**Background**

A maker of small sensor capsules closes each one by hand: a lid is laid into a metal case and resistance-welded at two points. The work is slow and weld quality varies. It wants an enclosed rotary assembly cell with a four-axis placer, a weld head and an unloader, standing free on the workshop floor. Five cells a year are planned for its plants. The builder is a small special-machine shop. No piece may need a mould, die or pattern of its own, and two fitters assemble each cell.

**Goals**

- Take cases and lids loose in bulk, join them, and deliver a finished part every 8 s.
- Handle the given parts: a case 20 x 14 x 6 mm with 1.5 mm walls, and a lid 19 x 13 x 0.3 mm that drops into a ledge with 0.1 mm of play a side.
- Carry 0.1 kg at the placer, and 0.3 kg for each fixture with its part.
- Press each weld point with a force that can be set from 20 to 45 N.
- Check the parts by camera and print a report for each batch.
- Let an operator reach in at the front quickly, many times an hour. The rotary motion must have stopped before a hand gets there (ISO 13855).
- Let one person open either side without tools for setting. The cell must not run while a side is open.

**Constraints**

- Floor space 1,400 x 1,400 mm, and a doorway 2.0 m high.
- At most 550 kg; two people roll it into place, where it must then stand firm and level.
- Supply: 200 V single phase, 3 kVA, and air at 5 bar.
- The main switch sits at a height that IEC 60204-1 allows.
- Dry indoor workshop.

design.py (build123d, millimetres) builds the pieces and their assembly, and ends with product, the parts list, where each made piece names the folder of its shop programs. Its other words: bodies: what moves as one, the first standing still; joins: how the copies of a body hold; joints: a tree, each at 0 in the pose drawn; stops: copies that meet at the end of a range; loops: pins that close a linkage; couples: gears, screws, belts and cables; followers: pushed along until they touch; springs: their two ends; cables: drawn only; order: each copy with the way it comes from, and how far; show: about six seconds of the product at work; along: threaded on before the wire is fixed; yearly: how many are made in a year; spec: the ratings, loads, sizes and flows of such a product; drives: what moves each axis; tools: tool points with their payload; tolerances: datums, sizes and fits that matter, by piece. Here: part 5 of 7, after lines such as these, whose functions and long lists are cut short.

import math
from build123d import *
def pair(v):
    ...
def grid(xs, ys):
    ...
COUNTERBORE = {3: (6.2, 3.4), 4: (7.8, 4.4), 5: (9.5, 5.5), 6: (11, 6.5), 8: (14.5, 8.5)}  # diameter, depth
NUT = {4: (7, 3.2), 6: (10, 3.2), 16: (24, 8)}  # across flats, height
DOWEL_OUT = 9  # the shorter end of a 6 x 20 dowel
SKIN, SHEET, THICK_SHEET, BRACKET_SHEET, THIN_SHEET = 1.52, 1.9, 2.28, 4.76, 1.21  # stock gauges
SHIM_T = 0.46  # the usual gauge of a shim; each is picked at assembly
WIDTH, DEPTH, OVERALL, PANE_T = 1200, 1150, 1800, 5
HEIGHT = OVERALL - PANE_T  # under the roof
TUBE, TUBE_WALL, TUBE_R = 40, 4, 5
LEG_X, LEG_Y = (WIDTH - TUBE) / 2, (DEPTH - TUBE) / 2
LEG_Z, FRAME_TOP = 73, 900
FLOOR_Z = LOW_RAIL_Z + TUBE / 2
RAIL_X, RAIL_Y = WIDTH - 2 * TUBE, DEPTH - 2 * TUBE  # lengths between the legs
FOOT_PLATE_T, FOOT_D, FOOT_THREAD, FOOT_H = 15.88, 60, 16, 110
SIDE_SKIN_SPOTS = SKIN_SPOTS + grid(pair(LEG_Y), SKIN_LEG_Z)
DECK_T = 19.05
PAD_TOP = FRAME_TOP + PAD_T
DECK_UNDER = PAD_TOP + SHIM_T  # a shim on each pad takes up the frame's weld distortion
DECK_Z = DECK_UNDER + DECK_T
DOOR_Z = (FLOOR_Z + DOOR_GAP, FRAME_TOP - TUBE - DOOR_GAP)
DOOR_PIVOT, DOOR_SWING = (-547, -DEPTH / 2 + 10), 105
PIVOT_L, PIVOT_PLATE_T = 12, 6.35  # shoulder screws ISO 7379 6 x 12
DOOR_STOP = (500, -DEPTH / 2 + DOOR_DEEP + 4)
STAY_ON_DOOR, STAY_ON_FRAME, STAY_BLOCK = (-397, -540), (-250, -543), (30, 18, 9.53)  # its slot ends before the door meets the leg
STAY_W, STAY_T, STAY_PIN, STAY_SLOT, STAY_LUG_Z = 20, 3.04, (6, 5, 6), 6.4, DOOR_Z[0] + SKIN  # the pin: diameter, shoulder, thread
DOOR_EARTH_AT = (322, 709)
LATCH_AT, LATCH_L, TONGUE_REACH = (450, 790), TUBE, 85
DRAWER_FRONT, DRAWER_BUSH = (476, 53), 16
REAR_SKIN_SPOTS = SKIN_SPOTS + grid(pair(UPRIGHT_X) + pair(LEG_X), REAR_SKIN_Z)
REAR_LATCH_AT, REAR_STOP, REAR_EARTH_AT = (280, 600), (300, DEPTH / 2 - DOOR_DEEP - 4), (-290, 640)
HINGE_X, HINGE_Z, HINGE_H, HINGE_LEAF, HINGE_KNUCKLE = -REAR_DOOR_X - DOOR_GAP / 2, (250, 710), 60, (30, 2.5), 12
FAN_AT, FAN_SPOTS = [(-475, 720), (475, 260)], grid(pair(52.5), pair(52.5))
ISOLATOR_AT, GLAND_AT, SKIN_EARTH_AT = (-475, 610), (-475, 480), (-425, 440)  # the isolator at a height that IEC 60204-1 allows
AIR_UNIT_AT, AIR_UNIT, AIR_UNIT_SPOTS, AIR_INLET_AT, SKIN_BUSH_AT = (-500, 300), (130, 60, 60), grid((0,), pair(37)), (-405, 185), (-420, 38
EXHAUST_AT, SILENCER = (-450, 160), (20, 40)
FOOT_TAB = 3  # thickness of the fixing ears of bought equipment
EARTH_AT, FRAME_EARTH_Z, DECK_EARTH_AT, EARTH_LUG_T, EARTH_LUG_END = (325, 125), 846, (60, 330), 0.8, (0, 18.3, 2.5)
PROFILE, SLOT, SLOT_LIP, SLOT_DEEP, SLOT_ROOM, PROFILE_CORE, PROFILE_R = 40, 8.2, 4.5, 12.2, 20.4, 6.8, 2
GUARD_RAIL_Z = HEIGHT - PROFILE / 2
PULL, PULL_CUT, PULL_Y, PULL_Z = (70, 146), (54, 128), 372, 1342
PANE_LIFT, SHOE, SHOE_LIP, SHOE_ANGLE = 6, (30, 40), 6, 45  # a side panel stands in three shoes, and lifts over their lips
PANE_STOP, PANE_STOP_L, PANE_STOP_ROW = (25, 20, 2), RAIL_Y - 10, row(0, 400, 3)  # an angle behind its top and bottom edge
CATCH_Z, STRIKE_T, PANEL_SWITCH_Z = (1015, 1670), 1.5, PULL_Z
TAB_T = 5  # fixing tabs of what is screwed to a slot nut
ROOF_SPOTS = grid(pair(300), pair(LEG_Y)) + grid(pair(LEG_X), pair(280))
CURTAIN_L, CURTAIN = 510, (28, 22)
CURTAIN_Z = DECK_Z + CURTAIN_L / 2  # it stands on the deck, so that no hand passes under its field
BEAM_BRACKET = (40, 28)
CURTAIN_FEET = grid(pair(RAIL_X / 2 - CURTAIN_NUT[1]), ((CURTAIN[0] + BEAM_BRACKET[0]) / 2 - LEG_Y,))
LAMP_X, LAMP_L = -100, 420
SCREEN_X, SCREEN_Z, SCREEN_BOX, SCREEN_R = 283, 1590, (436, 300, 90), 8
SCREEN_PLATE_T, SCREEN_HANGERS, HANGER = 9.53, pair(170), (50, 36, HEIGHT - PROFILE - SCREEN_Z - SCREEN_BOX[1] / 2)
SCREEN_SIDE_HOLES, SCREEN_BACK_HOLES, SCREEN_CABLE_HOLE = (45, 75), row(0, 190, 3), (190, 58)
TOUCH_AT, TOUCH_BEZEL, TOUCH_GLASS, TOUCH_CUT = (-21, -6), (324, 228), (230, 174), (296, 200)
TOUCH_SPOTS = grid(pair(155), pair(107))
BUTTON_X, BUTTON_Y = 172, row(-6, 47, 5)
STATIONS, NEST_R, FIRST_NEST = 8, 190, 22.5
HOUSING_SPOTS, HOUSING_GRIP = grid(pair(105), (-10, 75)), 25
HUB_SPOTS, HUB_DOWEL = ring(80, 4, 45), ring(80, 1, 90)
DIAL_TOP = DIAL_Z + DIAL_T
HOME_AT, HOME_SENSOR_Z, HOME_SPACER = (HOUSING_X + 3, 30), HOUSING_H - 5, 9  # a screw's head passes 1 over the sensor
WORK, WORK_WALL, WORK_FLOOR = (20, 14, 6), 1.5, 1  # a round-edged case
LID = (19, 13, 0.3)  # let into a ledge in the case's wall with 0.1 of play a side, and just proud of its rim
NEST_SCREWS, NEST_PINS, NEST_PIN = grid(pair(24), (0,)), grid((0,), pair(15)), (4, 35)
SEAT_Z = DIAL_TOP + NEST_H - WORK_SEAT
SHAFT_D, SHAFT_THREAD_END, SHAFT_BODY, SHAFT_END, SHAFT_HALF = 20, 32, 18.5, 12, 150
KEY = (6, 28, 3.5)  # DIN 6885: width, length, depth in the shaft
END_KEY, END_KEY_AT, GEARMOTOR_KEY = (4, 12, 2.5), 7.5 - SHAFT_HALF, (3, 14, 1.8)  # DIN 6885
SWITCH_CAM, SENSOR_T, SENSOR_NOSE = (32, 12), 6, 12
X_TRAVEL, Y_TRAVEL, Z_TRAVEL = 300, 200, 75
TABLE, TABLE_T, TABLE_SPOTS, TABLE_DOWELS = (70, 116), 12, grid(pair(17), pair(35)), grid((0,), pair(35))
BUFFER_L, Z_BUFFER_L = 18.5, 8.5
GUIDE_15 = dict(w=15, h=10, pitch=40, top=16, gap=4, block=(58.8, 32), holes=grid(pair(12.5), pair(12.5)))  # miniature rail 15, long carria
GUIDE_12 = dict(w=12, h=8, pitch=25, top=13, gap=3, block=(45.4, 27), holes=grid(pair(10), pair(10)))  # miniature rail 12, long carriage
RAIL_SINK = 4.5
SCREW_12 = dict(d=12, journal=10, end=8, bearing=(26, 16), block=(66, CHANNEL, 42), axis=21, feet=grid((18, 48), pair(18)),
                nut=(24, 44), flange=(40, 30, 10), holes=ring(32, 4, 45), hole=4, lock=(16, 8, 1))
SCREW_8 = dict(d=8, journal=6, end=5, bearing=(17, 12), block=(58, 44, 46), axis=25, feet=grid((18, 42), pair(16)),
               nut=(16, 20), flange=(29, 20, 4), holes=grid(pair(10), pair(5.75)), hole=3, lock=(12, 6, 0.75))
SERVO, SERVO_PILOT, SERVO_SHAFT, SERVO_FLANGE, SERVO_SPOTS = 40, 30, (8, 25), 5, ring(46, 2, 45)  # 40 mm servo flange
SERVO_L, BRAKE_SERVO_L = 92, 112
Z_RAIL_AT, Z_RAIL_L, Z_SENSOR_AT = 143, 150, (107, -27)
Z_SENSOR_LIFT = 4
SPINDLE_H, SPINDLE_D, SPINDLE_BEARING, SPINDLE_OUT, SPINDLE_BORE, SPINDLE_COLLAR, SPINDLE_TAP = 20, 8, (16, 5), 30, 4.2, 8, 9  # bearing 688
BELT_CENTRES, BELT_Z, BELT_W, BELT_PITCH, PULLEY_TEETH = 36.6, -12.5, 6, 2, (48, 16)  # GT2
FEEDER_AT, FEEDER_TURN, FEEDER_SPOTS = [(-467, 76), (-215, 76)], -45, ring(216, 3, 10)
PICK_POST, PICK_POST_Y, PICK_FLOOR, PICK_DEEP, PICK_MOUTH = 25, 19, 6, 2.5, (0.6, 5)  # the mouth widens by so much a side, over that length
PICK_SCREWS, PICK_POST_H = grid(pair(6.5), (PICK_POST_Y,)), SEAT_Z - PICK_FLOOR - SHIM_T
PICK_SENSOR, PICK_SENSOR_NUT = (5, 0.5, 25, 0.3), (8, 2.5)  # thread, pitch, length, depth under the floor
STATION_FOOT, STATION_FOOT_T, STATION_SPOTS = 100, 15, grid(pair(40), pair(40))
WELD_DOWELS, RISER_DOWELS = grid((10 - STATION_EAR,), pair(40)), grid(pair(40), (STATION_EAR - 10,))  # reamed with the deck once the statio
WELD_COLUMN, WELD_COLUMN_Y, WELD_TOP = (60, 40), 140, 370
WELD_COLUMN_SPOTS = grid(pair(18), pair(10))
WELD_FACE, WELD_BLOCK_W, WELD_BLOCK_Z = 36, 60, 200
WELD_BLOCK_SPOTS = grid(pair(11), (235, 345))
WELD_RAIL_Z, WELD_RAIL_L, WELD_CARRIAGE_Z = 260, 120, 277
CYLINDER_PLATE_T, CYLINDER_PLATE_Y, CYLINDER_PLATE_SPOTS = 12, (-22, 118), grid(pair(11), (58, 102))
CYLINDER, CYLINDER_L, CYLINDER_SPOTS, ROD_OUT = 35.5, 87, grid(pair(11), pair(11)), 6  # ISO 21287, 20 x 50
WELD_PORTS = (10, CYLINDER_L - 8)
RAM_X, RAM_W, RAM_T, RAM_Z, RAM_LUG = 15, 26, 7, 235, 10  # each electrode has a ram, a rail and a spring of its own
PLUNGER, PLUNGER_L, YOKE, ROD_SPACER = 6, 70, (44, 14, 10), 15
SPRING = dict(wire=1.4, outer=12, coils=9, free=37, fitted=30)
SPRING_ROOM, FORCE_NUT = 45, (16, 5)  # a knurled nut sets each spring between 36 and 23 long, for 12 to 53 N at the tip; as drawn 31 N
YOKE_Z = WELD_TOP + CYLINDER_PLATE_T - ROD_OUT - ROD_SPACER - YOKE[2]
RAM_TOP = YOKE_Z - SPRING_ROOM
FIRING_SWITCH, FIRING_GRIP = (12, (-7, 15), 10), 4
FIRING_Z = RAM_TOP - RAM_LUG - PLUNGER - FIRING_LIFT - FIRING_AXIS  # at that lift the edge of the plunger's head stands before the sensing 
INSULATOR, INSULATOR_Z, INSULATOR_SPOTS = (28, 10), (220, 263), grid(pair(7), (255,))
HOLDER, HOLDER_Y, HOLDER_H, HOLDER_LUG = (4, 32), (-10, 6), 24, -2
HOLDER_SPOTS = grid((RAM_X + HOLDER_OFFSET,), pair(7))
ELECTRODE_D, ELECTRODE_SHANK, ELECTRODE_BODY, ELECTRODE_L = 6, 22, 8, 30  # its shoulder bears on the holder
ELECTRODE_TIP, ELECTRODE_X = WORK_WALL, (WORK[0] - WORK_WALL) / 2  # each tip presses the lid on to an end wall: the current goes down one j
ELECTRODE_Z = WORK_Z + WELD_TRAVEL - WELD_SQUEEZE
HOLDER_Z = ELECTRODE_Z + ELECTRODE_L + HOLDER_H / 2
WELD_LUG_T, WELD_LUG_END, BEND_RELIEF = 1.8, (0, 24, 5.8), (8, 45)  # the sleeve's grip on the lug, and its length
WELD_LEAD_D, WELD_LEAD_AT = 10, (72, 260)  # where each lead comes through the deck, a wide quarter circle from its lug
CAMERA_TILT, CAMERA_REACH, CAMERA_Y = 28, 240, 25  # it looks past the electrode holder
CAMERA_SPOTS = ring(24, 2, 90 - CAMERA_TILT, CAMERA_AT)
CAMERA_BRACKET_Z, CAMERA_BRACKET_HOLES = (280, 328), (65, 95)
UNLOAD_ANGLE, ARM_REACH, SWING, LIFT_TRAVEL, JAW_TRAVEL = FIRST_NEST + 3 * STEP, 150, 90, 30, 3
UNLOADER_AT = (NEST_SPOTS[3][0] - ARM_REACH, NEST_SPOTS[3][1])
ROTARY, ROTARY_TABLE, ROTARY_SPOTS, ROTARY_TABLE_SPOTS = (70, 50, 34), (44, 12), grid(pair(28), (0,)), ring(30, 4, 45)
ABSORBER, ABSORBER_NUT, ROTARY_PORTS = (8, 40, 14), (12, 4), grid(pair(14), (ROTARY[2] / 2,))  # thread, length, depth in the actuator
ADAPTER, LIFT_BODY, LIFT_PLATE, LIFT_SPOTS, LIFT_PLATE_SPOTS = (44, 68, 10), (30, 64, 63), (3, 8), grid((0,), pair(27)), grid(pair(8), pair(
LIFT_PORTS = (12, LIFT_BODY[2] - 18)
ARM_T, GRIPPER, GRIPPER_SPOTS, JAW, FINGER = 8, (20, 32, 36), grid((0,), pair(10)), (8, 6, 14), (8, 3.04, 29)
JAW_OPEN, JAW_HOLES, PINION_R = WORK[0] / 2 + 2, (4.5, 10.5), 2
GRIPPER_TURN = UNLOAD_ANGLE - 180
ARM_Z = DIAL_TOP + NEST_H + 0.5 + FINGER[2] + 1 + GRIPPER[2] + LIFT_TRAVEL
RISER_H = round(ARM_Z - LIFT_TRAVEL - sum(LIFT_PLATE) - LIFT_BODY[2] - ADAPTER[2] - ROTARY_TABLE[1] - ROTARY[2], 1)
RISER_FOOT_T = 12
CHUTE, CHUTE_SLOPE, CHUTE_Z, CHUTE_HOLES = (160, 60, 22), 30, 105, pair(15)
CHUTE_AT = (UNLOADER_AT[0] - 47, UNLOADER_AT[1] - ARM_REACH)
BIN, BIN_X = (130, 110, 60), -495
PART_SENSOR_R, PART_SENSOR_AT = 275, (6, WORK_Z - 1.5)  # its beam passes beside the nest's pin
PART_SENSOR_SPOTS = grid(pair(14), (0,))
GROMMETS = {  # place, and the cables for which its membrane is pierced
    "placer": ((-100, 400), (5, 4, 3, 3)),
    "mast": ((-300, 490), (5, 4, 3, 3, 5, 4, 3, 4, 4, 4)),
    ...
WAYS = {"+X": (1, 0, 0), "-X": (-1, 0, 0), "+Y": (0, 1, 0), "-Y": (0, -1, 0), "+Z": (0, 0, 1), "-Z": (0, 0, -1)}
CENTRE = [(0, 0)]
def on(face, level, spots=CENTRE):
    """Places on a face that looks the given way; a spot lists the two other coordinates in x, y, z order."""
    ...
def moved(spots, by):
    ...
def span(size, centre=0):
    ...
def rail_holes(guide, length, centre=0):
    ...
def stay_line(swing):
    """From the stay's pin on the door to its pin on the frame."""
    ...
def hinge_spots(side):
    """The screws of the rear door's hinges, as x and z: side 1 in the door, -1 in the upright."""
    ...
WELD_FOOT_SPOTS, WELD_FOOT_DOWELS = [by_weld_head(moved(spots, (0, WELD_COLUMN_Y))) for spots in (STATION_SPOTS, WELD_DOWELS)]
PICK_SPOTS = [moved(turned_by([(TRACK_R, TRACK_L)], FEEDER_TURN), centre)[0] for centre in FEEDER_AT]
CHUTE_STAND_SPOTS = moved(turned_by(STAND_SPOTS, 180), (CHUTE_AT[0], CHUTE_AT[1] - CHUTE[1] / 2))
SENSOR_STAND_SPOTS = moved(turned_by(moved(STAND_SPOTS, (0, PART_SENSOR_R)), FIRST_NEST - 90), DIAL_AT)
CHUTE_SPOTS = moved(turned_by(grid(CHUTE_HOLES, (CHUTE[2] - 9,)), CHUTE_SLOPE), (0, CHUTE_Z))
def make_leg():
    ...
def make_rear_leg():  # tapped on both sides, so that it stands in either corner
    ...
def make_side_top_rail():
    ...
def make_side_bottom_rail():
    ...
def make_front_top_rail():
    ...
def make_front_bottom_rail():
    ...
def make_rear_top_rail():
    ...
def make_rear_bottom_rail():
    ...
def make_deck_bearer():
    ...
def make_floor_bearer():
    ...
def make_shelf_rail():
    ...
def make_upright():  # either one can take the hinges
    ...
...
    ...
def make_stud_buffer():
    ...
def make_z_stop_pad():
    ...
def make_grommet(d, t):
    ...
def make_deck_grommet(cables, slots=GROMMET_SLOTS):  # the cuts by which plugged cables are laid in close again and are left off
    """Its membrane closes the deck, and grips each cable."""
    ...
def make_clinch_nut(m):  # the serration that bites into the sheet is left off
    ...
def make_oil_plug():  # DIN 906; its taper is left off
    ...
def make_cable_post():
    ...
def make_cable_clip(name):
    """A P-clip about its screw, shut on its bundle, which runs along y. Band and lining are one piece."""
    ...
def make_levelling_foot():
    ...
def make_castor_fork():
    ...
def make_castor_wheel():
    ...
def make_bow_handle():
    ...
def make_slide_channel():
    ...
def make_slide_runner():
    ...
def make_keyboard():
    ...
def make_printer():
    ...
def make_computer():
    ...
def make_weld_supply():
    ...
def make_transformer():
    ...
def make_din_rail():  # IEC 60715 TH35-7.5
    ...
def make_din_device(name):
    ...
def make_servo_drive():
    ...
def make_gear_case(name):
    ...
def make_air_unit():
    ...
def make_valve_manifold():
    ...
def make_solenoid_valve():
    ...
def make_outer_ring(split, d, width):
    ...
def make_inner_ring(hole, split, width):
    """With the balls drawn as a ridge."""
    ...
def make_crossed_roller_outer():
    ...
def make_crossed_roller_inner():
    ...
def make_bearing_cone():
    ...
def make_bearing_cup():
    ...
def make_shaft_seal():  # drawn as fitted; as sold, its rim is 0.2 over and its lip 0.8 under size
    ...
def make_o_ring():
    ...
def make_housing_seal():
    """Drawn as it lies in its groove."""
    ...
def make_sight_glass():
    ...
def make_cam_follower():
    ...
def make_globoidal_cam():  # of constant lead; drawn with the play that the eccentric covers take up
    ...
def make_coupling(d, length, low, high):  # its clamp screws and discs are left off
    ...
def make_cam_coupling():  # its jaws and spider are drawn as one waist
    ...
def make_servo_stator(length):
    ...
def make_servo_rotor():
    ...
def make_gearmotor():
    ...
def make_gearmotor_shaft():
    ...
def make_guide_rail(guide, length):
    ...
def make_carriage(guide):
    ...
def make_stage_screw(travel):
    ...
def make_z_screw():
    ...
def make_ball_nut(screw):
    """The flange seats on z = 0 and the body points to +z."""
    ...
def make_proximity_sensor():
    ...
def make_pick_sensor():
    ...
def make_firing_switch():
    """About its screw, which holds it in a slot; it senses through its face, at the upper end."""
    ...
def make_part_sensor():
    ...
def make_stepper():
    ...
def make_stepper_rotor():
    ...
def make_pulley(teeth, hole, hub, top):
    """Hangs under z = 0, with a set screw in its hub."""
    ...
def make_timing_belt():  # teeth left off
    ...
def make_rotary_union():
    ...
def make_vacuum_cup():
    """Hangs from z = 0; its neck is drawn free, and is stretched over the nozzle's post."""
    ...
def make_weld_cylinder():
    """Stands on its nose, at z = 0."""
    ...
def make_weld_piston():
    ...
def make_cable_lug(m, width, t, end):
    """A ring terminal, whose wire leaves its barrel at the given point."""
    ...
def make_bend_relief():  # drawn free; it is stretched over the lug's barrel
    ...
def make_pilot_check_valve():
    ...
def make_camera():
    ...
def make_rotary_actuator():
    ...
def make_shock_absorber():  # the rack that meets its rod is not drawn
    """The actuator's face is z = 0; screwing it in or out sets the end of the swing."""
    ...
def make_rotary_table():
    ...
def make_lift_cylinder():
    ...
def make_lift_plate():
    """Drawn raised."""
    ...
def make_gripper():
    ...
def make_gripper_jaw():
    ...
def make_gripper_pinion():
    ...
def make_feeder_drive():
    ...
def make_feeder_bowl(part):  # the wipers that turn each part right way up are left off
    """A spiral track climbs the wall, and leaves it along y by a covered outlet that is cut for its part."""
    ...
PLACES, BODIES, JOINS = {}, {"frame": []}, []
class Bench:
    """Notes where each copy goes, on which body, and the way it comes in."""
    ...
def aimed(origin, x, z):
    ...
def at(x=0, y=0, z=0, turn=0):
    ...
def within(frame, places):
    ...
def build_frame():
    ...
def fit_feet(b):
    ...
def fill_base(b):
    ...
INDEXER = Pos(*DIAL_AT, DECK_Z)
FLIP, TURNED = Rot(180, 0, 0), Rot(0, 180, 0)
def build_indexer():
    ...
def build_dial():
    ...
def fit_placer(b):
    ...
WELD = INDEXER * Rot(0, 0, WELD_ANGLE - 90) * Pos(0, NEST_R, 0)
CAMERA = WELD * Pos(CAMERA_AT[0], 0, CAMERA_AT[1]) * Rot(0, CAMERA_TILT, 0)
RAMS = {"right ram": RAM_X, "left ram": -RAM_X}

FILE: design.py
def build_weld_station():
    b, back, top, face = Bench(WELD), WELD_COLUMN_Y + WELD_COLUMN[1] / 2, WELD_TOP + CYLINDER_PLATE_T, RAM_BACK - RAM_T
    b.put("Weld column", at(0, WELD_COLUMN_Y))
    b.put("Weld foot", at(0, WELD_COLUMN_Y), "-Z", 30)
    b.insert("Cap screw M6x20", on("-Z", COUNTERBORE[6][1], moved(WELD_COLUMN_SPOTS, (0, WELD_COLUMN_Y))))
    b.put("Head block", face="-Y", travel=30)
    b.insert("Cap screw M6x45", on("+Y", back - COUNTERBORE[6][1], WELD_BLOCK_SPOTS))
    for body, x in RAMS.items():
        b.put("Weld rail", [aimed((x, WELD_FACE, WELD_RAIL_Z), "+Z", "-Y")], "-Y", 30)
        b.insert("Cap screw M3x10", on("-Y", WELD_FACE - GUIDE_12["h"] + RAIL_SINK, grid((x,), rail_holes(GUIDE_12, WELD_RAIL_L, WELD_RAIL_Z))))
        b.put("Carriage 12", [aimed((x, WELD_FACE, WELD_CARRIAGE_Z), "+Z", "-Y")], "+Z", 110, body)
        b.put("Weld ram", at(x), "-Y", 30, body)
        b.insert("Cap screw M3x10", on("-Y", face, moved(GUIDE_12["holes"], (x, WELD_CARRIAGE_Z))), body=body)
        b.put("Force spring", at(x, 0, RAM_TOP), travel=50, body=body)
        b.put("Force nut", at(x, 0, RAM_TOP + SPRING["fitted"]), travel=40, body="weld rod")
        b.put("Plunger lock nut", at(x, 0, RAM_TOP + SPRING["fitted"] + FORCE_NUT[1]), travel=40, body="weld rod")
    air = Bench(WELD)
    air.put("Cylinder plate", at(z=WELD_TOP))
    air.unit({"Weld cylinder": "frame", "Weld piston": "weld rod"}, Pos(0, 0, top), travel=30)
    air.insert("Cap screw M5x20", on("-Z", WELD_TOP, CYLINDER_SPOTS))
    air.insert("Pilot check valve", on("+Y", CYLINDER / 2, [(0, top + WELD_PORTS[0])]), 20)
    air.put("Rod spacer", at(z=YOKE_Z + YOKE[2]), "-Z", 30, "weld rod")
    air.put("Weld yoke", at(z=YOKE_Z), "-Z", 30, "weld rod")
    air.insert("Cap screw M6x35", on("-Z", YOKE_Z), body="weld rod")
    b.take("weld cylinder", air, travel=40)
    b.insert("Cap screw M5x20", on("+Z", top, CYLINDER_PLATE_SPOTS))
    b.insert("Plunger", on("-Z", RAM_TOP - RAM_LUG, grid(RAMS.values(), (0,))), PLUNGER_L + 10, "weld rod")
    for body, x in RAMS.items():
        b.steps.append({"put": [b.copy("Plunger lock nut", Pos(x, 0, YOKE_Z + YOKE[2]), "weld rod")], "path": [[0, 0, 5.4], [math.copysign(40, x) * v for v in b.way("+X")]]})
        switch = b.copy("Firing switch", on("-Y", face, [(x, FIRING_Z)])[0], body)
        b.steps.append({"put": [switch], "path": [[0, 0, -PLUNGER], [30 * v for v in b.way("-Y")]]})  # it slides up behind the plunger's head
        b.insert("Cap screw M3x10", on("-Y", face - FIRING_GRIP, [(x, FIRING_Z)]), body=body)
        seat = Pos(0, 0, HOLDER_Z) * (TURNED if x < 0 else Location())
        b.put("Insulator", on("-Y", face, [(x, 0)]), "-Y", 30, body)
        b.insert("Cap screw M4x16", on("-Y", face - INSULATOR[1], moved(INSULATOR_SPOTS, (x, 0))), body=body)
        b.put("Electrode holder", [seat], "-Y", 30, body)
        b.insert("Cap screw M4x25", within(seat, on("-Y", HOLDER_Y[0], HOLDER_SPOTS)), body=body)
        b.put("Electrode", at(math.copysign(ELECTRODE_X, x), 0, ELECTRODE_Z), "-Z", 40, body)
        b.insert("Set screw M4x6", within(seat, on("-Y", -ELECTRODE_D / 2 - 6, [(ELECTRODE_X, 0)])), body=body)
        lug = seat * on("+X", HOLDER[1], [(HOLDER_LUG, 0)])[0] * Rot(0, 0, -90)
        barrel = b.insert("Cable lug", [lug], 20, body)
        b.insert("Cap screw M5x10", [lug * Pos(0, 0, WELD_LUG_T)], body=body)
        b.insert("Bend relief", within(lug, on("+Y", WELD_LUG_END[1], [WELD_LUG_END[::2]])), 20, body, press=barrel)
    eye = Bench(WELD)
    eye.put("Camera bracket", on("+Y", CAMERA_Y))
    eye.put("Camera", [WELD.inverse() * CAMERA], "-Y", 30)
    eye.insert("Cap screw M3x10", on("+Y", CAMERA_Y + BRACKET_SHEET, CAMERA_SPOTS))
    b.take("camera", eye, "+X", 60)
    b.insert("Cap screw M5x12", on("+X", WELD_BLOCK_W / 2 + BRACKET_SHEET, grid(CAMERA_BRACKET_HOLES, (sum(CAMERA_BRACKET_Z) / 2,))))
    side = WELD_COLUMN[0] / 2 + THIN_SHEET
    b.put("Head cover", on("+X", -side), travel=160)
    b.put("Head cover side", on("+X", side - THIN_SHEET), travel=160)
    b.insert("Button screw M4x8", on("-X", -side, HEAD_COVER_SPOTS) + on("+X", side, HEAD_COVER_SPOTS))
    return b


UNLOADER = Pos(*UNLOADER_AT, DECK_Z)
LIFT_Z = RISER_H + ROTARY[2] + ROTARY_TABLE[1] + ADAPTER[2]
HAND = UNLOADER * Pos(ARM_REACH, 0, ARM_Z) * Rot(0, 0, GRIPPER_TURN)


def build_unloader():
    b = Bench(UNLOADER)
    b.put("Unloader riser")
    b.unit({"Rotary actuator": "frame", "Rotary table": "swing"}, Pos(0, 0, RISER_H), travel=30)
    b.insert("Cap screw M5x40", on("+Z", RISER_H + ROTARY[2] - COUNTERBORE[5][1], ROTARY_SPOTS), 60)
    for piece in ("Shock absorber", "Absorber nut"):
        b.insert(piece, on("+X", ROTARY[0] / 2, moved(ROTARY_PORTS, (0, RISER_H))), 35)
    b.put("Lift adapter", at(z=LIFT_Z - ADAPTER[2]), travel=20, body="swing")
    b.insert("Cap screw M4x12", on("+Z", LIFT_Z - COUNTERBORE[4][1], ROTARY_TABLE_SPOTS), body="swing")
    b.unit({"Lift cylinder": "swing", "Lift plate": "lift"}, Pos(0, 0, LIFT_Z), travel=30)
    b.insert("Cap screw M5x70", on("+Z", LIFT_Z + LIFT_BODY[2], LIFT_SPOTS), 120, "swing")
    b.insert("Pilot check valve", on("-X", -LIFT_BODY[0] / 2, [(0, LIFT_Z + LIFT_PORTS[0])]), 20, "swing")
    b.put("Swing arm", at(z=ARM_Z), travel=20, body="lift")
    b.insert("Cap screw M4x16", on("+Z", ARM_Z + ARM_T, LIFT_PLATE_SPOTS), body="lift")
    hand, sides = Bench(HAND, "lift"), (("rear jaw", Location()), ("front jaw", Rot(0, 0, 180)))
    hand.step([hand.copy("Gripper"), hand.copy("Gripper pinion", body="pinion"), *[hand.copy("Gripper jaw", side, body) for body, side in sides]], "-Z", 30)
    hand.insert("Cap screw M4x16", on("+Z", ARM_T, GRIPPER_SPOTS))
    for body, side in sides:
        hand.insert("Gripper finger", within(side, on("+Y", JAW_OPEN, [(0, -GRIPPER[2] - 1)])), 15, body)
        hand.insert("Cap screw M3x8", within(side, on("+Y", JAW_OPEN + FINGER[1], grid((0,), [-GRIPPER[2] - z for z in JAW_HOLES]))), body=body)
    b.steps += hand.steps
    return b


SENSOR_STAND = INDEXER * Rot(0, 0, FIRST_NEST - 90) * Pos(0, PART_SENSOR_R, 0)


def fit_stations(b):
    b.take("indexer", build_indexer())
    b.insert("Cap screw M8x40", within(INDEXER, on("+Z", HOUSING_GRIP, HOUSING_SPOTS)), 120)
    b.take("dial", build_dial(), travel=60)
    b.insert("Cap screw M6x16", within(INDEXER, on("+Z", DIAL_TOP - COUNTERBORE[6][1], HUB_SPOTS)), body="dial")
    for name, spot in zip(("Case pick nest", "Lid pick nest"), PICK_SPOTS):
        nest = Bench(at(*spot, DECK_Z + SEAT_Z - PICK_FLOOR, FEEDER_TURN)[0])
        nest.put(name)
        nest.put("Pick sensor", at(z=PICK_FLOOR - PICK_SENSOR[3]), "-Z", 20)
        nest.insert("Pick sensor nut", on("-Z", 0), 30)
        b.put("Pick shim", [nest.at * Pos(0, 0, -SHIM_T)], travel=20)
        b.take(name.lower(), nest, travel=40)
        b.insert("Cap screw M5x20", within(nest.at, on("+Z", PICK_FLOOR + PICK_DEEP, PICK_SCREWS)))
    for bowl, spot in zip(("Feeder bowl", "Lid feeder bowl"), FEEDER_AT):
        b.step([b.copy("Feeder drive", Pos(*spot, DECK_Z)), b.copy(bowl, at(*spot, DECK_Z, FEEDER_TURN)[0])])
        b.insert("Cap screw M5x16", on("+Z", DECK_Z + 6, moved(FEEDER_SPOTS, spot)), 170)
    b.take("weld station", build_weld_station())
    for spots in (WELD_FOOT_SPOTS[:2], WELD_FOOT_SPOTS[2:]):
        b.insert("Cap screw M8x30", on("+Z", DECK_Z + STATION_FOOT_T, spots))
    b.put("Dowel 6x20", on("+Z", DECK_Z - DOWEL_OUT, WELD_FOOT_DOWELS), travel=40, press=["Weld foot-1"])
    b.take("unloader", build_unloader())
    b.insert("Cap screw M8x25", on("+Z", DECK_Z + RISER_FOOT_T, moved(STATION_SPOTS, UNLOADER_AT)))
    b.put("Dowel 6x20", on("+Z", DECK_Z - DOWEL_OUT, moved(RISER_DOWELS, UNLOADER_AT)), travel=40, press=["Unloader riser-1"])
    b.put("Bin", at(BIN_X, CHUTE_AT[1], DECK_Z), rests=["Deck-1"])
    chute = Bench(Pos(*CHUTE_AT, DECK_Z))
    chute.put("Chute stand", at(0, -CHUTE[1] / 2, 0, 180))
    chute.put("Chute", [Pos(0, 0, CHUTE_Z) * Rot(0, -CHUTE_SLOPE, 0)], "+Y", 30)
    chute.insert("Thread-locked screw M4x6", on("+Y", THIN_SHEET - CHUTE[1] / 2, CHUTE_SPOTS))
    b.take("chute", chute)
    sensor = Bench(SENSOR_STAND)
    sensor.put("Sensor stand")
    sensor.put("Part sensor", on("-Y", 0, [PART_SENSOR_AT]), "-Y", 20)
    sensor.insert("Cap screw M3x10", on("-Y", -SENSOR_T, moved(PART_SENSOR_SPOTS, PART_SENSOR_AT)))
    b.take("part sensor", sensor)
    b.insert("Cap screw M5x12", on("+Z", DECK_Z + BRACKET_SHEET, CHUTE_STAND_SPOTS + SENSOR_STAND_SPOTS))
    fit_placer(b)


def under_lips(places):
    return [place * Pos(0, 0, -SLOT_LIP) for place in places]

def post_seat(x, y, z, face):
    """A place on a post's slot, with x upward."""
    return aimed(Vector(x, y, z) + Vector(WAYS[face]) * PROFILE / 2, "+Z", face)


def along_x(seat, offsets):
    return [seat * Pos(v, 0, 0) for v in offsets]


CURTAIN_SEATS = [post_seat(-LEG_X, -LEG_Y, CURTAIN_Z, "+X"), post_seat(LEG_X, -LEG_Y, CURTAIN_Z, "-X")]
CATCH_SEATS = [post_seat(x, y, z, "-Y" if y > 0 else "+Y") for x, y in grid(pair(LEG_X), pair(LEG_Y)) for z in CATCH_Z]
SWITCH_SEATS = [post_seat(x, y, PANEL_SWITCH_Z, "-Y" if y > 0 else "+Y") for x, y in grid(pair(LEG_X), pair(LEG_Y))]  # at both ends of each panel
BEAM_CORNERS = [at(x, -PROFILE / 2, GUARD_RAIL_Z, turn)[0] for x, turn in zip(span(RAIL_X), (-90, 180))]
BEAM_SEATS = [corner * on(face, 0, [(BEAM_BRACKET[0] / 2, 0)])[0] for corner in BEAM_CORNERS for face in ("+X", "+Y")]
PANEL_WAYS = {"left panel": ("-X", Rot(0, SHOE_ANGLE, 0)), "right panel": ("+X", Rot(0, -SHOE_ANGLE, 0))}  # out, and up over the shoes' lips
LAMP_SEAT = on("-Z", HEIGHT - PROFILE, [(LAMP_X, 0)])[0]
HANGER_SPOTS = grid([SCREEN_X + v for v in SCREEN_HANGERS], (-LEG_Y,))
SCREEN = on("-Y", -DEPTH / 2, [(SCREEN_X, SCREEN_Z)])[0]


def guard_rail(piece, start, face, length, nuts):
    """A rail with its slot nuts, and a screw in each end whose head slides down a slot."""
    b = Bench()
    rail = aimed(start, "+Y" if face == "+X" else "+X", face)
    b.put(piece, [rail])
    for seat in under_lips(nuts):
        b.put("Slot nut", [seat], face, length)
    b.insert("Button screw M8x20", within(rail, on("-Z", -SLOT_LIP) + on("+Z", length + SLOT_LIP)))
    return b


def build_screen():
    b = Bench(SCREEN)
    b.put("Screen shell", [Rot(0, 180, 0)])
    b.unit({"Touch panel": "frame", "Touch glass seal": "frame", "Touch glass": "frame"}, Pos(*TOUCH_AT), travel=60)
    b.insert("Cap screw M4x6", on("-Z", -SHEET, moved(TOUCH_SPOTS, TOUCH_AT)))
    for name, y in zip(("Emergency stop", "Yellow button", "Red button", "Green button", "Green button"), BUTTON_Y):
        b.put(name, at(BUTTON_X, y), travel=60)
    b.insert("Panel nut", on("-Z", -SHEET, grid((BUTTON_X,), BUTTON_Y)), 60)
    return b


def fit_guard(b):
    corners, middle = grid(pair(LEG_X), pair(LEG_Y)), DECK_UNDER + DECK_T / 2
    for x, y in corners:
        b.insert("Button screw M8x20", on("+X" if x > 0 else "-X", math.copysign(RAIL_X / 2 + SLOT_LIP, x), [(y, middle)])
                 + on("+Y" if y > 0 else "-Y", math.copysign(RAIL_Y / 2 + SLOT_LIP, y), [(x, middle)]))
    b.put("Post", on("+Z", PAD_TOP, corners), travel=40)
    curtain_tabs = [seat * Pos(CURTAIN_L / 2 + 10, 0, 0) for seat in CURTAIN_SEATS]
    for seat in sorted(under_lips(curtain_tabs + CATCH_SEATS + SWITCH_SEATS), key=lambda p: p.position.Z):
        b.put("Slot nut", [seat], travel=HEIGHT + 30 - round(seat.position.Z))
    for seat in CURTAIN_SEATS:
        b.step([b.copy("Light curtain", seat), b.copy("Curtain window", seat)], "+Z", 40, seat)
    b.insert("Button screw M5x16", [seat * Pos(0, 0, TAB_T) for seat in curtain_tabs], 40)
    feet = [aimed((x, y - BEAM_BRACKET[0] / 2, DECK_Z), "+Y", "+X") for x, y in CURTAIN_FEET]
    b.put("Curtain bracket", feet, travel=40)
    b.insert("Button screw M5x12", [foot * on(face, TAB_T, [(BEAM_BRACKET[0] / 2, 0)])[0] for foot in feet for face in ("+X", "+Y")])
    for name in ("Front pane", "Front filler"):
        b.put(name, on("+Y", SLOT / 2 - PANE_T - LEG_Y), travel=400)
    pane = Bench(on("+Y", LEG_Y, [(0, DECK_Z)])[0])
    pane.put("Rear panel", at(z=-PANE_T / 2))
    pane.put("Panel gasket", face="+Y", travel=900)
    b.take("rear panel", pane, travel=900)
    for name, y in (("front", -LEG_Y), ("rear", LEG_Y)):
        nuts = on("+Z", HEIGHT, [s for s in ROOF_SPOTS if s[1] == y]) + on("-Z", HEIGHT - PROFILE, [s for s in HANGER_SPOTS if s[1] == y])
        b.take(name + " guard rail", guard_rail("Long guard rail", (-RAIL_X / 2, y, GUARD_RAIL_Z), "+X", RAIL_X, nuts), travel=60)
    lamp_tabs = along_x(LAMP_SEAT, span(LAMP_L + 20))
    top = guard_rail("Long guard rail", (-RAIL_X / 2, 0, GUARD_RAIL_Z), "+X", RAIL_X, lamp_tabs + [seat for seat in BEAM_SEATS if abs(seat.position.X) < RAIL_X / 2 - 1])
    for name, x in (("left", -LEG_X), ("right", LEG_X)):
        nuts = [at(*s, HEIGHT, 90)[0] for s in ROOF_SPOTS if s[0] == x] + [aimed((x, y, HEIGHT - PROFILE), "+Y", "-Z") for y in PANE_STOP_ROW]
        nuts += [seat for seat in BEAM_SEATS if abs(seat.position.X - x) < PROFILE / 2 + 1]
        top.take(name + " guard rail", guard_rail("Side guard rail", (x, -RAIL_Y / 2, GUARD_RAIL_Z), "+Y", RAIL_Y, nuts), "-Y", 600)
    top.put("Beam bracket", BEAM_CORNERS, "-Y", 60)
    top.insert("Button screw M5x16", [seat * Pos(0, 0, TAB_T) for seat in BEAM_SEATS], 25)
    b.take("roof frame", top, travel=60)
    for (x, y), post in zip(corners, range(1, 5)):
        b.put("Post cap", at(x, y, HEIGHT), travel=20, press=[f"Post-{post}"])
    b.put("Roof", at(z=HEIGHT), travel=20)
    b.insert("Button screw M5x16", on("+Z", HEIGHT + PANE_T, ROOF_SPOTS))
    b.unit({"Lamp housing": "frame", "Lamp diffuser": "frame"}, LAMP_SEAT, "-Z", 40)
    b.insert("Button screw M5x16", [seat * Pos(0, 0, TAB_T) for seat in lamp_tabs], 80)
    for side in (-1, 1):
        catches, switches = [[seat for seat in seats if seat.position.X * side > 0] for seats in (CATCH_SEATS, SWITCH_SEATS)]
        b.insert("Magnetic catch", catches, 30)
        b.insert("Panel switch", switches, 30)
        b.insert("Button screw M5x16", [seat * Pos(0, 0, TAB_T) for seat in catches + switches], 40)
    w, h, d = SCREEN_BOX
    roof = SCREEN_Z + h / 2
    b.put("Screen hanger", on("+Z", roof + HANGER[2] / 2, HANGER_SPOTS), "-Z", 30)
    b.put("Screen plate", at(SCREEN_X, -DEPTH / 2, roof - SCREEN_PLATE_T), "-Z", 30)
    b.insert("Cap screw M5x35", on("-Z", roof - SCREEN_PLATE_T, HANGER_SPOTS))
    b.take("screen", build_screen(), "-Y", 120)
    b.put("Screen plate", at(SCREEN_X, -DEPTH / 2, SCREEN_Z - h / 2), "-Z", 30)
    holes = grid(span(h - SCREEN_PLATE_T), [-v for v in SCREEN_SIDE_HOLES])
    b.insert("Button screw M4x16", within(SCREEN, on("-X", -w / 2 - PANE_T, holes) + on("+X", w / 2 + PANE_T, holes)))
    b.put("Screen back", within(SCREEN, at(z=-d)), "+Y", 30)
    b.insert("Button screw M4x10", within(SCREEN, on("-Z", -d, grid(SCREEN_BACK_HOLES, span(h - SCREEN_PLATE_T)))))
    for (name, (face, slant)), x, (along, back) in zip(PANEL_WAYS.items(), span(WIDTH - 2 * PANE_T), (("-Y", "+Y"), ("+Y", "-Y"))):
        screws = grid((math.copysign(LEG_X, x),), PANE_STOP_ROW)
        b.put("Panel shoe", [aimed((math.copysign(WIDTH / 2, x), y, DECK_Z), face, "+Z") for y in PANE_STOP_ROW], face, 40)
        b.insert("Panel stop", [aimed((x, 0, DECK_Z + THIN_SHEET), along, "+Z"), aimed((x, 0, HEIGHT - PROFILE), back, "-Z")], 20)
        b.insert("Button screw M5x12", on("+Z", DECK_Z + THIN_SHEET + PANE_STOP[2], screws) + on("-Z", HEIGHT - PROFILE - PANE_STOP[2], screws), 35)
        panel = Bench(on(face, x, [(0, DECK_Z)])[0], name)
        pane = panel.put("Side panel")
        panel.put("Flush pull", on("+Z", PANE_T, grid(pair(PULL_Y), (PULL_Z - DECK_Z,))), travel=30, snap=pane)
        panel.put("Strike plate", on("+Z", -STRIKE_T, grid(pair(RAIL_Y / 2 - 9), [z - DECK_Z for z in CATCH_Z])), "-Z", 10, glue=pane)
        panel.put("Switch magnet", on("+Z", -6, grid(pair(RAIL_Y / 2 - 12), (PANEL_SWITCH_Z - DECK_Z,))), "-Z", 10, glue=pane)
        b.take(name, panel, face, 60, slant)


REAR_SKIN = on("+Y", DEPTH / 2)[0]
LATCH = on("-Y", -DEPTH / 2, [LATCH_AT])[0]
REAR_LATCH = aimed((REAR_LATCH_AT[0], DEPTH / 2, REAR_LATCH_AT[1]), "+Z", "+Y")
STAY = at(*STAY_ON_DOOR, STAY_LUG_Z + PIVOT_PLATE_T, math.degrees(math.atan2(stay_line(0).Y, stay_line(0).X)))[0]


def fit_rear_door(b):
    b.insert("Stud buffer", at(*REAR_STOP, FLOOR_Z), 15)
    door = Bench(body="rear door")
    door.put("Rear door", on("-Y", DEPTH / 2))
    door.unit({"Latch barrel": "rear door", "Latch handle": "rear latch"}, REAR_LATCH, "+Y", 60)
    door.insert("Panel nut", within(REAR_LATCH, on("-Z", -SKIN)), 60)
    door.earth_stud(on("-Y", DEPTH / 2 - SKIN, [REAR_EARTH_AT])[0])
    for z in HINGE_Z:
        door.unit({"Fixed hinge leaf": "frame", "Moving hinge leaf": "rear door"}, aimed((HINGE_X, DEPTH / 2, z), "+X", "+Y"), "+Y", 30)
    door.insert("Button screw M4x10", on("+Y", DEPTH / 2 + HINGE_LEAF[1], hinge_spots(1)))
    door.insert("Nut M4", on("-Y", DEPTH / 2 - SKIN, hinge_spots(1)), 20)
    b.take("rear door", door, "+Y", 80)
    b.insert("Button screw M4x8", on("+Y", DEPTH / 2 + HINGE_LEAF[1], hinge_spots(-1)))
    b.steps.append({"put": [b.copy("Latch tongue", REAR_LATCH, "rear latch")], "path": [[0, -30, 0], [350, 0, 0]]})
    b.insert("Button screw M5x10", within(REAR_LATCH, on("-Z", -LATCH_L - 3)), body="rear latch")


def close_base(b):
    b.insert("Stud buffer", at(*DOOR_STOP, FLOOR_Z), 15)
    b.put("Pivot washer", at(*DOOR_PIVOT, FLOOR_Z), travel=15)
    door = Bench(LATCH, "door")
    pan = door.put("Door", [LATCH.inverse() * on("+Y", -DEPTH / 2)[0]])
    door.put("Pivot plate", [LATCH.inverse() * Pos(*DOOR_PIVOT, z) for z in (DOOR_Z[0] + SKIN, DOOR_Z[1] - SKIN - PIVOT_PLATE_T)], "-Z", 30, weld=pan)
    door.put("Stay lug", [LATCH.inverse() * Pos(*STAY_ON_DOOR, STAY_LUG_Z)], "-Z", 50, weld=pan)
    door.unit({"Latch barrel": "door", "Latch handle": "latch"}, travel=60)
    door.insert("Panel nut", on("-Z", -SKIN), 60)
    door.earth_stud(LATCH.inverse() * on("+Y", SKIN - DEPTH / 2, [DOOR_EARTH_AT])[0] * Rot(0, 0, -90))
    b.take("door", door, "-Y", 80)
    b.insert("Door pivot", on("+Z", FLOOR_Z + PIVOT_L, [DOOR_PIVOT]) + on("-Z", FRAME_TOP - TUBE - PIVOT_L, [DOOR_PIVOT]), 30)
    b.steps.append({"put": [b.copy("Latch tongue", LATCH, "latch")], "path": [[0, 30, 0], [0, 0, -25], [300, 0, 0]]})
    b.insert("Button screw M5x10", within(LATCH, on("-Z", -LATCH_L - 3)), body="latch")
    for piece, place, body in (("Door stay", STAY, "stay"), ("Stay pin", STAY * Pos(0, 0, STAY_PIN[1]), "door"),
                               ("Stay pin", Pos(*STAY_ON_FRAME, FLOOR_Z + STAY_BLOCK[2] + STAY_PIN[1]), "frame")):
        b.steps.append({"put": [b.copy(piece, place, body)], "path": [[0, 0, 20], [0, 60, 0], [1050, 0, 0]]})
    fit_rear_door(b)
    for face, x in (("-X", -WIDTH / 2), ("+X", WIDTH / 2)):
        b.put("Side skin", on(face, x), face, 20)
        b.insert("Skin screw M4x8", within(on(face, x)[0], on("+Z", SKIN, SIDE_SKIN_SPOTS)))
    rear = Bench(REAR_SKIN)
    skin = rear.put("Rear skin")
    rear.put("Fan", on("-Z", 0, FAN_AT), "-Z", 30)
    rear.insert("Button screw M4x10", on("+Z", SKIN, [s for spot in FAN_AT for s in moved(FAN_SPOTS, spot)]))
    for name, nut, spot in (("Isolator", "Panel nut", ISOLATOR_AT), ("Cable gland", "Gland nut", GLAND_AT), ("Air inlet", "Inlet nut", AIR_INLET_AT),
                            ("Exhaust silencer", "Inlet nut", EXHAUST_AT)):
        rear.put(name, at(*spot, SKIN), travel=80)
        rear.insert(nut, on("-Z", 0, [spot]), 80)
    rear.earth_stud(on("-Z", 0, [SKIN_EARTH_AT])[0])
    rear.put("Skin bush", at(*SKIN_BUSH_AT, SKIN), travel=15, snap=skin)
    rear.put("Air unit", at(*AIR_UNIT_AT, SKIN), travel=40)
    rear.insert("Cap screw M4x12", on("+Z", SKIN + FOOT_TAB, moved(AIR_UNIT_SPOTS, AIR_UNIT_AT)), 80)
    rear.insert("Nut M4", on("-Z", 0, moved(AIR_UNIT_SPOTS, AIR_UNIT_AT)), 20)
    b.take("rear skin", rear, "+Y", 80)
    b.insert("Skin screw M4x8", within(REAR_SKIN, on("+Z", SKIN, REAR_SKIN_SPOTS)))


CELL = Bench()
CELL.take("welded frame", build_frame())
fit_feet(CELL)
fill_base(CELL)
fit_stations(CELL)
fit_guard(CELL)
close_base(CELL)


def copies(name, piece):
    return [place * piece for place in PLACES[name]]


if __name__ == "__main__":
    assembly = Compound(children=[
        *copies("Leg", make_leg()),  # Leg
        *copies("Rear leg", make_rear_leg()),  # Rear leg
        *copies("Side bottom rail", make_side_bottom_rail()),  # Side bottom rail
        *copies("Side top rail", make_side_top_rail()),  # Side top rail
        *copies("Shelf rail", make_shelf_rail()),  # Shelf rail
        *copies("Front bottom rail", make_front_bottom_rail()),  # Front bottom rail
        *copies("Pivot nut", make_pivot_nut()),  # Pivot nut
        *copies("Front top rail", make_front_top_rail()),  # Front top rail
        *copies("Rear bottom rail", make_rear_bottom_rail()),  # Rear bottom rail
        *copies("Rear top rail", make_rear_top_rail()),  # Rear top rail
        *copies("Upright", make_upright()),  # Upright
        *copies("Plate arm", make_plate_arm()),  # Plate arm
        *copies("Arm pad", make_arm_pad()),  # Arm pad
        *copies("Stay block", make_stay_block()),  # Stay block
        *copies("Floor bearer", make_floor_bearer()),  # Floor bearer
        *copies("Deck bearer", make_deck_bearer()),  # Deck bearer
        *copies("Deck pad", make_deck_pad()),  # Deck pad
        *copies("Corner pad", make_corner_pad()),  # Corner pad
        *copies("Foot plate", make_foot_plate()),  # Foot plate
        *copies("Castor plate", make_castor_plate()),  # Castor plate
        *copies("Castor fork", make_castor_fork()),  # Castor fork
        *copies("Castor wheel", make_castor_wheel()),  # Castor wheel
        *copies("Cap screw M6x12", make_cap_screw(6, 12)),  # Cap screw M6x12
        *copies("Levelling foot", make_levelling_foot()),  # Levelling foot
        *copies("Foot nut", make_hex_nut(FOOT_THREAD, *NUT[FOOT_THREAD])),  # Foot nut
        *copies("Floor", make_floor()),  # Floor
        *copies("Clinch nut M4", make_clinch_nut(4)),  # Clinch nut M4
        *copies("Button screw M4x8", make_button_screw(4, 8)),  # Button screw M4x8
        *copies("Electrical plate", make_electrical_plate()),  # Electrical plate
        *copies("Clinch nut M3", make_clinch_nut(3)),  # Clinch nut M3
        *copies("DIN rail", make_din_rail()),  # DIN rail
        *copies("Thread-locked screw M4x6", make_button_screw(4, 6)),  # Thread-locked screw M4x6
        *copies("Breaker", make_din_device("Breaker")),  # Breaker
        *copies("Circuit protector", make_din_device("Circuit protector")),  # Circuit protector
        *copies("Contactor", make_din_device("Contactor")),  # Contactor
        *copies("Safety relay", make_din_device("Safety relay")),  # Safety relay
        *copies("Controller", make_din_device("Controller")),  # Controller
        *copies("Terminal block", make_din_device("Terminal block")),  # Terminal block
        *copies("Earth block", make_din_device("Earth block")),  # Earth block
        *copies("Earth lug", make_cable_lug(4, 8.5, EARTH_LUG_T, EARTH_LUG_END)),  # Earth lug
        *copies("Servo drive", make_servo_drive()),  # Servo drive
        *copies("Stepper driver", make_gear_case("Stepper driver")),  # Stepper driver
        *copies("Power supply", make_gear_case("Power supply")),  # Power supply
        *copies("Feeder controller", make_gear_case("Feeder controller")),  # Feeder controller
        *copies("Air unit", make_air_unit()),  # Air unit
        *copies("Valve manifold", make_valve_manifold()),  # Valve manifold
        *copies("Cap screw M4x8", make_cap_screw(4, 8)),  # Cap screw M4x8
        *copies("Solenoid valve", make_solenoid_valve()),  # Solenoid valve
        *copies("Vacuum ejector", make_solenoid_valve()),  # Vacuum ejector
        *copies("Cap screw M3x30", make_cap_screw(3, 30)),  # Cap screw M3x30
        *copies("Standoff", make_standoff()),  # Standoff
        *copies("Valve board", make_valve_board()),  # Valve board
        *copies("Cap screw M3x6", make_cap_screw(3, 6)),  # Cap screw M3x6
        *copies("Weld supply", make_weld_supply()),  # Weld supply
        *copies("Transformer", make_transformer()),  # Transformer
        *copies("Computer shelf", make_computer_shelf()),  # Computer shelf
        *copies("Computer", make_computer()),  # Computer
        *copies("Printer shelf", make_printer_shelf()),  # Printer shelf
        *copies("Drawer", make_drawer()),  # Drawer
        *copies("Drawer bush", make_grommet(DRAWER_BUSH, SKIN)),  # Drawer bush
        *copies("Drawer front", make_drawer_front()),  # Drawer front
        *copies("Bow handle", make_bow_handle()),  # Bow handle
        *copies("Button screw M4x10", make_button_screw(4, 10)),  # Button screw M4x10
        *copies("Slide channel", make_slide_channel()),  # Slide channel
        *copies("Slide runner", make_slide_runner()),  # Slide runner
        *copies("Slide bracket", make_slide_bracket()),  # Slide bracket
        *copies("Keyboard", make_keyboard()),  # Keyboard
        *copies("Printer", make_printer()),  # Printer
        *copies("Levelling shim", make_levelling_shim()),  # Levelling shim
        *copies("Column shim", make_column_shim()),  # Column shim
        *copies("Deck", make_deck()),  # Deck
        *copies("Placer grommet", make_deck_grommet(GROMMETS["placer"][1])),  # Placer grommet
        *copies("Mast grommet", make_deck_grommet(GROMMETS["mast"][1])),  # Mast grommet
        *copies("Weld head grommet", make_deck_grommet(GROMMETS["weld head"][1])),  # Weld head grommet
        *copies("Unloader grommet", make_deck_grommet(GROMMETS["unloader"][1])),  # Unloader grommet
        *copies("Feeders grommet", make_deck_grommet(GROMMETS["feeders"][1])),  # Feeders grommet
        *copies("Dial motor grommet", make_deck_grommet(GROMMETS["dial motor"][1])),  # Dial motor grommet
        *copies("Dial sensors grommet", make_deck_grommet(GROMMETS["dial sensors"][1])),  # Dial sensors grommet
        *copies("Front right grommet", make_deck_grommet(GROMMETS["front right"][1])),  # Front right grommet
        *copies("Front left grommet", make_deck_grommet(GROMMETS["front left"][1])),  # Front left grommet
        *copies("Rear left grommet", make_deck_grommet(GROMMETS["rear left"][1])),  # Rear left grommet
        *copies("Rear right grommet", make_deck_grommet(GROMMETS["rear right"][1])),  # Rear right grommet
        *copies("Weld lead grommet", make_deck_grommet([WELD_LEAD_D], CENTRE)),  # Weld lead grommet
        *copies("Anvil shim", make_anvil_shim()),  # Anvil shim
        *copies("Anvil", make_anvil()),  # Anvil
        *copies("Cable mast", make_cable_mast()),  # Cable mast
        *copies("Cable boom", make_cable_boom()),  # Cable boom
        *copies("Cap screw M8x35", make_cap_screw(8, 35)),  # Cap screw M8x35
        *copies("Mast clip", make_cable_clip("Mast clip")),  # Mast clip
        *copies("Button screw M6x10", make_button_screw(6, 10)),  # Button screw M6x10
        *copies("Countersunk screw M8x30", make_sunk_screw(8, 30)),  # Countersunk screw M8x30
        *copies("Indexer housing", make_indexer_housing()),  # Indexer housing
        *copies("Dowel 6x20", make_dowel(6, 20)),  # Dowel 6x20
        *copies("Turret", make_turret()),  # Turret
        *copies("Cam follower", make_cam_follower()),  # Cam follower
        *copies("Crossed roller outer", make_crossed_roller_outer()),  # Crossed roller outer
        *copies("Crossed roller inner", make_crossed_roller_inner()),  # Crossed roller inner
        *copies("Dial hub", make_dial_hub()),  # Dial hub
        *copies("Cap screw M5x30", make_cap_screw(5, 30)),  # Cap screw M5x30
        *copies("Cap screw M5x20", make_cap_screw(5, 20)),  # Cap screw M5x20
        *copies("Globoidal cam", make_globoidal_cam()),  # Globoidal cam
        *copies("Camshaft", make_camshaft()),  # Camshaft
        *copies("Cam key", make_key(*KEY[:2])),  # Cam key
        *copies("Coupling key", make_key(*END_KEY[:2])),  # Coupling key
        *copies("Cam lock nut", make_ring_nut(SHAFT_D, 32, 6)),  # Cam lock nut
        *copies("Bearing cone", make_bearing_cone()),  # Bearing cone
        *copies("Bearing cover", make_bearing_cover()),  # Bearing cover
        *copies("Cover shim", make_cover_shim()),  # Cover shim
        *copies("Bearing cup", make_bearing_cup()),  # Bearing cup
        *copies("Shaft seal", make_shaft_seal()),  # Shaft seal
        *copies("O-ring", make_o_ring()),  # O-ring
        *copies("Cap screw M4x16", make_cap_screw(4, 16)),  # Cap screw M4x16
        *copies("Drive cover", make_drive_cover()),  # Drive cover
        *copies("Motor lantern", make_motor_lantern()),  # Motor lantern
        *copies("Switch cam", make_switch_cam()),  # Switch cam
        *copies("Set screw M4x6", make_set_screw(4, 6)),  # Set screw M4x6
        *copies("Proximity sensor", make_proximity_sensor()),  # Proximity sensor
        *copies("Cap screw M3x12", make_cap_screw(3, 12)),  # Cap screw M3x12
        *copies("Cam coupling", make_cam_coupling()),  # Cam coupling
        *copies("Dial gearmotor", make_gearmotor()),  # Dial gearmotor
        *copies("Dial gearmotor shaft", make_gearmotor_shaft()),  # Dial gearmotor shaft
        *copies("Cap screw M4x12", make_cap_screw(4, 12)),  # Cap screw M4x12
        *copies("Housing seal", make_housing_seal()),  # Housing seal
        *copies("Housing plate", make_housing_plate()),  # Housing plate
        *copies("Sight glass", make_sight_glass()),  # Sight glass
        *copies("Oil plug", make_oil_plug()),  # Oil plug
        *copies("Cap screw M8x40", make_cap_screw(8, 40)),  # Cap screw M8x40
        *copies("Dial", make_dial()),  # Dial
        *copies("Home spacer", make_washer(5.3, 10, HOME_SPACER)),  # Home spacer
        *copies("Cap screw M5x16", make_cap_screw(5, 16)),  # Cap screw M5x16
        *copies("Nest pin", make_dowel(*NEST_PIN)),  # Nest pin
        *copies("Nest diamond pin", make_diamond_pin()),  # Nest diamond pin
        *copies("Nest", make_nest()),  # Nest
        *copies("Cap screw M6x16", make_cap_screw(6, 16)),  # Cap screw M6x16
        *copies("Feeder drive", make_feeder_drive()),  # Feeder drive
        *copies("Feeder bowl", make_feeder_bowl(WORK)),  # Feeder bowl
        *copies("Lid feeder bowl", make_feeder_bowl(LID)),  # Lid feeder bowl
        *copies("Pick post", make_pick_post()),  # Pick post
        *copies("Pick shim", make_pick_shim()),  # Pick shim
        *copies("Case pick nest", make_case_pick_nest()),  # Case pick nest
        *copies("Lid pick nest", make_lid_pick_nest()),  # Lid pick nest
        *copies("Pick sensor", make_pick_sensor()),  # Pick sensor
        *copies("Pick sensor nut", make_hex_nut(PICK_SENSOR[0], *PICK_SENSOR_NUT)),  # Pick sensor nut
        *copies("Weld column", make_weld_column()),  # Weld column
        *copies("Weld foot", make_weld_foot()),  # Weld foot
        *copies("Cap screw M6x20", make_cap_screw(6, 20)),  # Cap screw M6x20
        *copies("Head block", make_head_block()),  # Head block
        *copies("Cap screw M6x45", make_cap_screw(6, 45)),  # Cap screw M6x45
        *copies("Weld rail", make_guide_rail(GUIDE_12, WELD_RAIL_L)),  # Weld rail
        *copies("Carriage 15", make_carriage(GUIDE_15)),  # Carriage 15
        *copies("Weld ram", make_weld_ram()),  # Weld ram
        *copies("Cap screw M3x8", make_cap_screw(3, 8)),  # Cap screw M3x8
        *copies("Force spring", make_force_spring()),  # Force spring
        *copies("Cylinder plate", make_cylinder_plate()),  # Cylinder plate
        *copies("Weld cylinder", make_weld_cylinder()),  # Weld cylinder
        *copies("Weld piston", make_weld_piston()),  # Weld piston
        *copies("Pilot check valve", make_pilot_check_valve()),  # Pilot check valve
        *copies("Rod spacer", make_washer(6.4, 12, ROD_SPACER)),  # Rod spacer
        *copies("Weld yoke", make_weld_yoke()),  # Weld yoke
        *copies("Cap screw M6x35", make_cap_screw(6, 35)),  # Cap screw M6x35
        *copies("Plunger", make_cap_screw(PLUNGER, PLUNGER_L)),  # Plunger
        *copies("Force nut", make_force_nut()),  # Force nut
        *copies("Plunger lock nut", make_hex_nut(PLUNGER, *NUT[PLUNGER])),  # Plunger lock nut
        *copies("Firing switch", make_firing_switch()),  # Firing switch
        *copies("Insulator", make_insulator()),  # Insulator
        *copies("Electrode holder", make_electrode_holder()),  # Electrode holder
        *copies("Cap screw M4x25", make_cap_screw(4, 25)),  # Cap screw M4x25
        *copies("Electrode", make_electrode()),  # Electrode
        *copies("Cable lug", make_cable_lug(5, 12, WELD_LUG_T, WELD_LUG_END)),  # Cable lug
        *copies("Bend relief", make_bend_relief()),  # Bend relief
        *copies("Cap screw M5x10", make_cap_screw(5, 10)),  # Cap screw M5x10
        *copies("Camera bracket", make_camera_bracket()),  # Camera bracket
        *copies("Camera", make_camera()),  # Camera
        *copies("Cap screw M3x10", make_cap_screw(3, 10)),  # Cap screw M3x10
        *copies("Cap screw M5x12", make_cap_screw(5, 12)),  # Cap screw M5x12
        *copies("Head cover", make_head_cover()),  # Head cover
        *copies("Head cover side", make_head_cover_side()),  # Head cover side
        *copies("Cap screw M8x30", make_cap_screw(8, 30)),  # Cap screw M8x30
        *copies("Unloader riser", make_unloader_riser()),  # Unloader riser
        *copies("Rotary actuator", make_rotary_actuator()),  # Rotary actuator
        *copies("Rotary table", make_rotary_table()),  # Rotary table
        *copies("Shock absorber", make_shock_absorber()),  # Shock absorber
        *copies("Absorber nut", make_hex_nut(ABSORBER[0], *ABSORBER_NUT)),  # Absorber nut
        *copies("Cap screw M5x40", make_cap_screw(5, 40)),  # Cap screw M5x40
        *copies("Lift adapter", make_lift_adapter()),  # Lift adapter
        *copies("Lift cylinder", make_lift_cylinder()),  # Lift cylinder
        *copies("Lift plate", make_lift_plate()),  # Lift plate
        *copies("Cap screw M5x70", make_cap_screw(5, 70)),  # Cap screw M5x70
        *copies("Swing arm", make_swing_arm()),  # Swing arm
        *copies("Gripper", make_gripper()),  # Gripper
        *copies("Gripper pinion", make_gripper_pinion()),  # Gripper pinion
        *copies("Gripper jaw", make_gripper_jaw()),  # Gripper jaw
        *copies("Gripper finger", make_gripper_finger()),  # Gripper finger
        *copies("Cap screw M8x25", make_cap_screw(8, 25)),  # Cap screw M8x25
        *copies("Bin", make_bin()),  # Bin
        *copies("Chute stand", make_chute_stand()),  # Chute stand
        *copies("Chute", make_chute()),  # Chute
        *copies("Sensor stand", make_sensor_stand()),  # Sensor stand
        *copies("Part sensor", make_part_sensor()),  # Part sensor
        *copies("Column", make_column()),  # Column
        *copies("Column plate", make_column_plate()),  # Column plate
        *copies("Column foot", make_column_foot()),  # Column foot
        *copies("Cap screw M6x25", make_cap_screw(6, 25)),  # Cap screw M6x25
        *copies("X base", make_x_base()),  # X base
        *copies("X rail", make_guide_rail(GUIDE_15, X_TRAVEL + TABLE[0] + 10)),  # X rail
        *copies("X ball screw", make_stage_screw(X_TRAVEL)),  # X ball screw
        *copies("X ball nut", make_ball_nut(SCREW_12)),  # X ball nut
        *copies("Nut block", make_nut_block()),  # Nut block
        *copies("Nut shim", make_nut_shim()),  # Nut shim
        *copies("Cap screw M4x20", make_cap_screw(4, 20)),  # Cap screw M4x20
        *copies("Motor block", make_motor_block()),  # Motor block
        *copies("Thrust pair outer", make_outer_ring(15.5, *SCREW_12["bearing"])),  # Thrust pair outer
        *copies("Thrust pair inner", make_inner_ring(SCREW_12["journal"], 15.5, SCREW_12["bearing"][1])),  # Thrust pair inner
        *copies("Retainer", make_retainer()),  # Retainer
        *copies("Buffer", make_washer(14, 24, BUFFER_L)),  # Buffer
        *copies("Screw lock nut", make_ring_nut(SCREW_12["journal"], *SCREW_12["lock"][:2])),  # Screw lock nut
        *copies("End block", make_end_block()),  # End block
        *copies("Tail bearing outer", make_outer_ring(12.5, 22, 7)),  # Tail bearing outer
        *copies("Tail bearing inner", make_inner_ring(8, 12.5, 7)),  # Tail bearing inner
        *copies("Circlip", make_circlip()),  # Circlip
        *copies("Servo coupling", make_coupling(20, 26, SERVO_SHAFT[0], SCREW_12["end"])),  # Servo coupling
        *copies("Servo stator", make_servo_stator(SERVO_L)),  # Servo stator
        *copies("Servo rotor", make_servo_rotor()),  # Servo rotor

        *copies("Stage table", make_stage_table()),  # Stage table
        *copies("Y base", make_y_base()),  # Y base
        *copies("Y rail", make_guide_rail(GUIDE_15, Y_TRAVEL + TABLE[0] + 10)),  # Y rail
        *copies("Y ball screw", make_stage_screw(Y_TRAVEL)),  # Y ball screw
        *copies("Y ball nut", make_ball_nut(SCREW_12)),  # Y ball nut
        *copies("Head bracket", make_head_bracket()),  # Head bracket
        *copies("Z plate", make_z_plate()),  # Z plate
        *copies("Z rail", make_guide_rail(GUIDE_12, Z_RAIL_L)),  # Z rail
        *copies("Carriage 12", make_carriage(GUIDE_12)),  # Carriage 12
        *copies("Z stop block", make_z_stop_block()),  # Z stop block
        *copies("Z stop pad", make_z_stop_pad()),  # Z stop pad
        *copies("Cap screw M4x14", make_cap_screw(4, 14)),  # Cap screw M4x14
        *copies("Stud buffer", make_stud_buffer()),  # Stud buffer
        *copies("Sensor spacer", make_washer(3.2, 7, Z_SENSOR_LIFT)),  # Sensor spacer
        *copies("Cap screw M3x16", make_cap_screw(3, 16)),  # Cap screw M3x16
        *copies("Z ball screw", make_z_screw()),  # Z ball screw
        *copies("Z ball nut", make_ball_nut(SCREW_8)),  # Z ball nut
        *copies("Z slide", make_z_slide()),  # Z slide
        *copies("Spindle housing", make_spindle_housing()),  # Spindle housing
        *copies("Spindle bearing outer", make_outer_ring(10.6, *SPINDLE_BEARING)),  # Spindle bearing outer
        *copies("Spindle bearing inner", make_inner_ring(SPINDLE_D, 10.6, SPINDLE_BEARING[1])),  # Spindle bearing inner
        *copies("Spindle", make_spindle()),  # Spindle
        *copies("Stepper", make_stepper()),  # Stepper
        *copies("Stepper rotor", make_stepper_rotor()),  # Stepper rotor
        *copies("Cap screw M2.5x8", make_cap_screw(2.5, 8)),  # Cap screw M2.5x8
        *copies("Spindle pulley", make_pulley(PULLEY_TEETH[0], SPINDLE_D, 18, 0)),  # Spindle pulley
        *copies("Set screw M3x4", make_set_screw(3, 4)),  # Set screw M3x4
        *copies("Stepper pulley", make_pulley(PULLEY_TEETH[1], 5, 13, -2.5)),  # Stepper pulley
        *copies("Timing belt", make_timing_belt()),  # Timing belt
        *copies("Rotary union", make_rotary_union()),  # Rotary union
        *copies("Nozzle", make_nozzle()),  # Nozzle
        *copies("Vacuum cup", make_vacuum_cup()),  # Vacuum cup
        *copies("Z motor block", make_z_motor_block()),  # Z motor block
        *copies("Z thrust pair outer", make_outer_ring(9.6, *SCREW_8["bearing"])),  # Z thrust pair outer
        *copies("Z thrust pair inner", make_inner_ring(SCREW_8["journal"], 9.6, SCREW_8["bearing"][1])),  # Z thrust pair inner
        *copies("Z retainer", make_z_retainer()),  # Z retainer
        *copies("Z buffer", make_washer(10, 17, Z_BUFFER_L)),  # Z buffer
        *copies("Z screw lock nut", make_ring_nut(SCREW_8["journal"], *SCREW_8["lock"][:2])),  # Z screw lock nut
        *copies("Z servo coupling", make_coupling(20, 24, SERVO_SHAFT[0], SCREW_8["end"])),  # Z servo coupling
        *copies("Z servo stator", make_servo_stator(BRAKE_SERVO_L)),  # Z servo stator
        *copies("Z servo rotor", make_servo_rotor()),  # Z servo rotor
        *copies("Cable post", make_cable_post()),  # Cable post
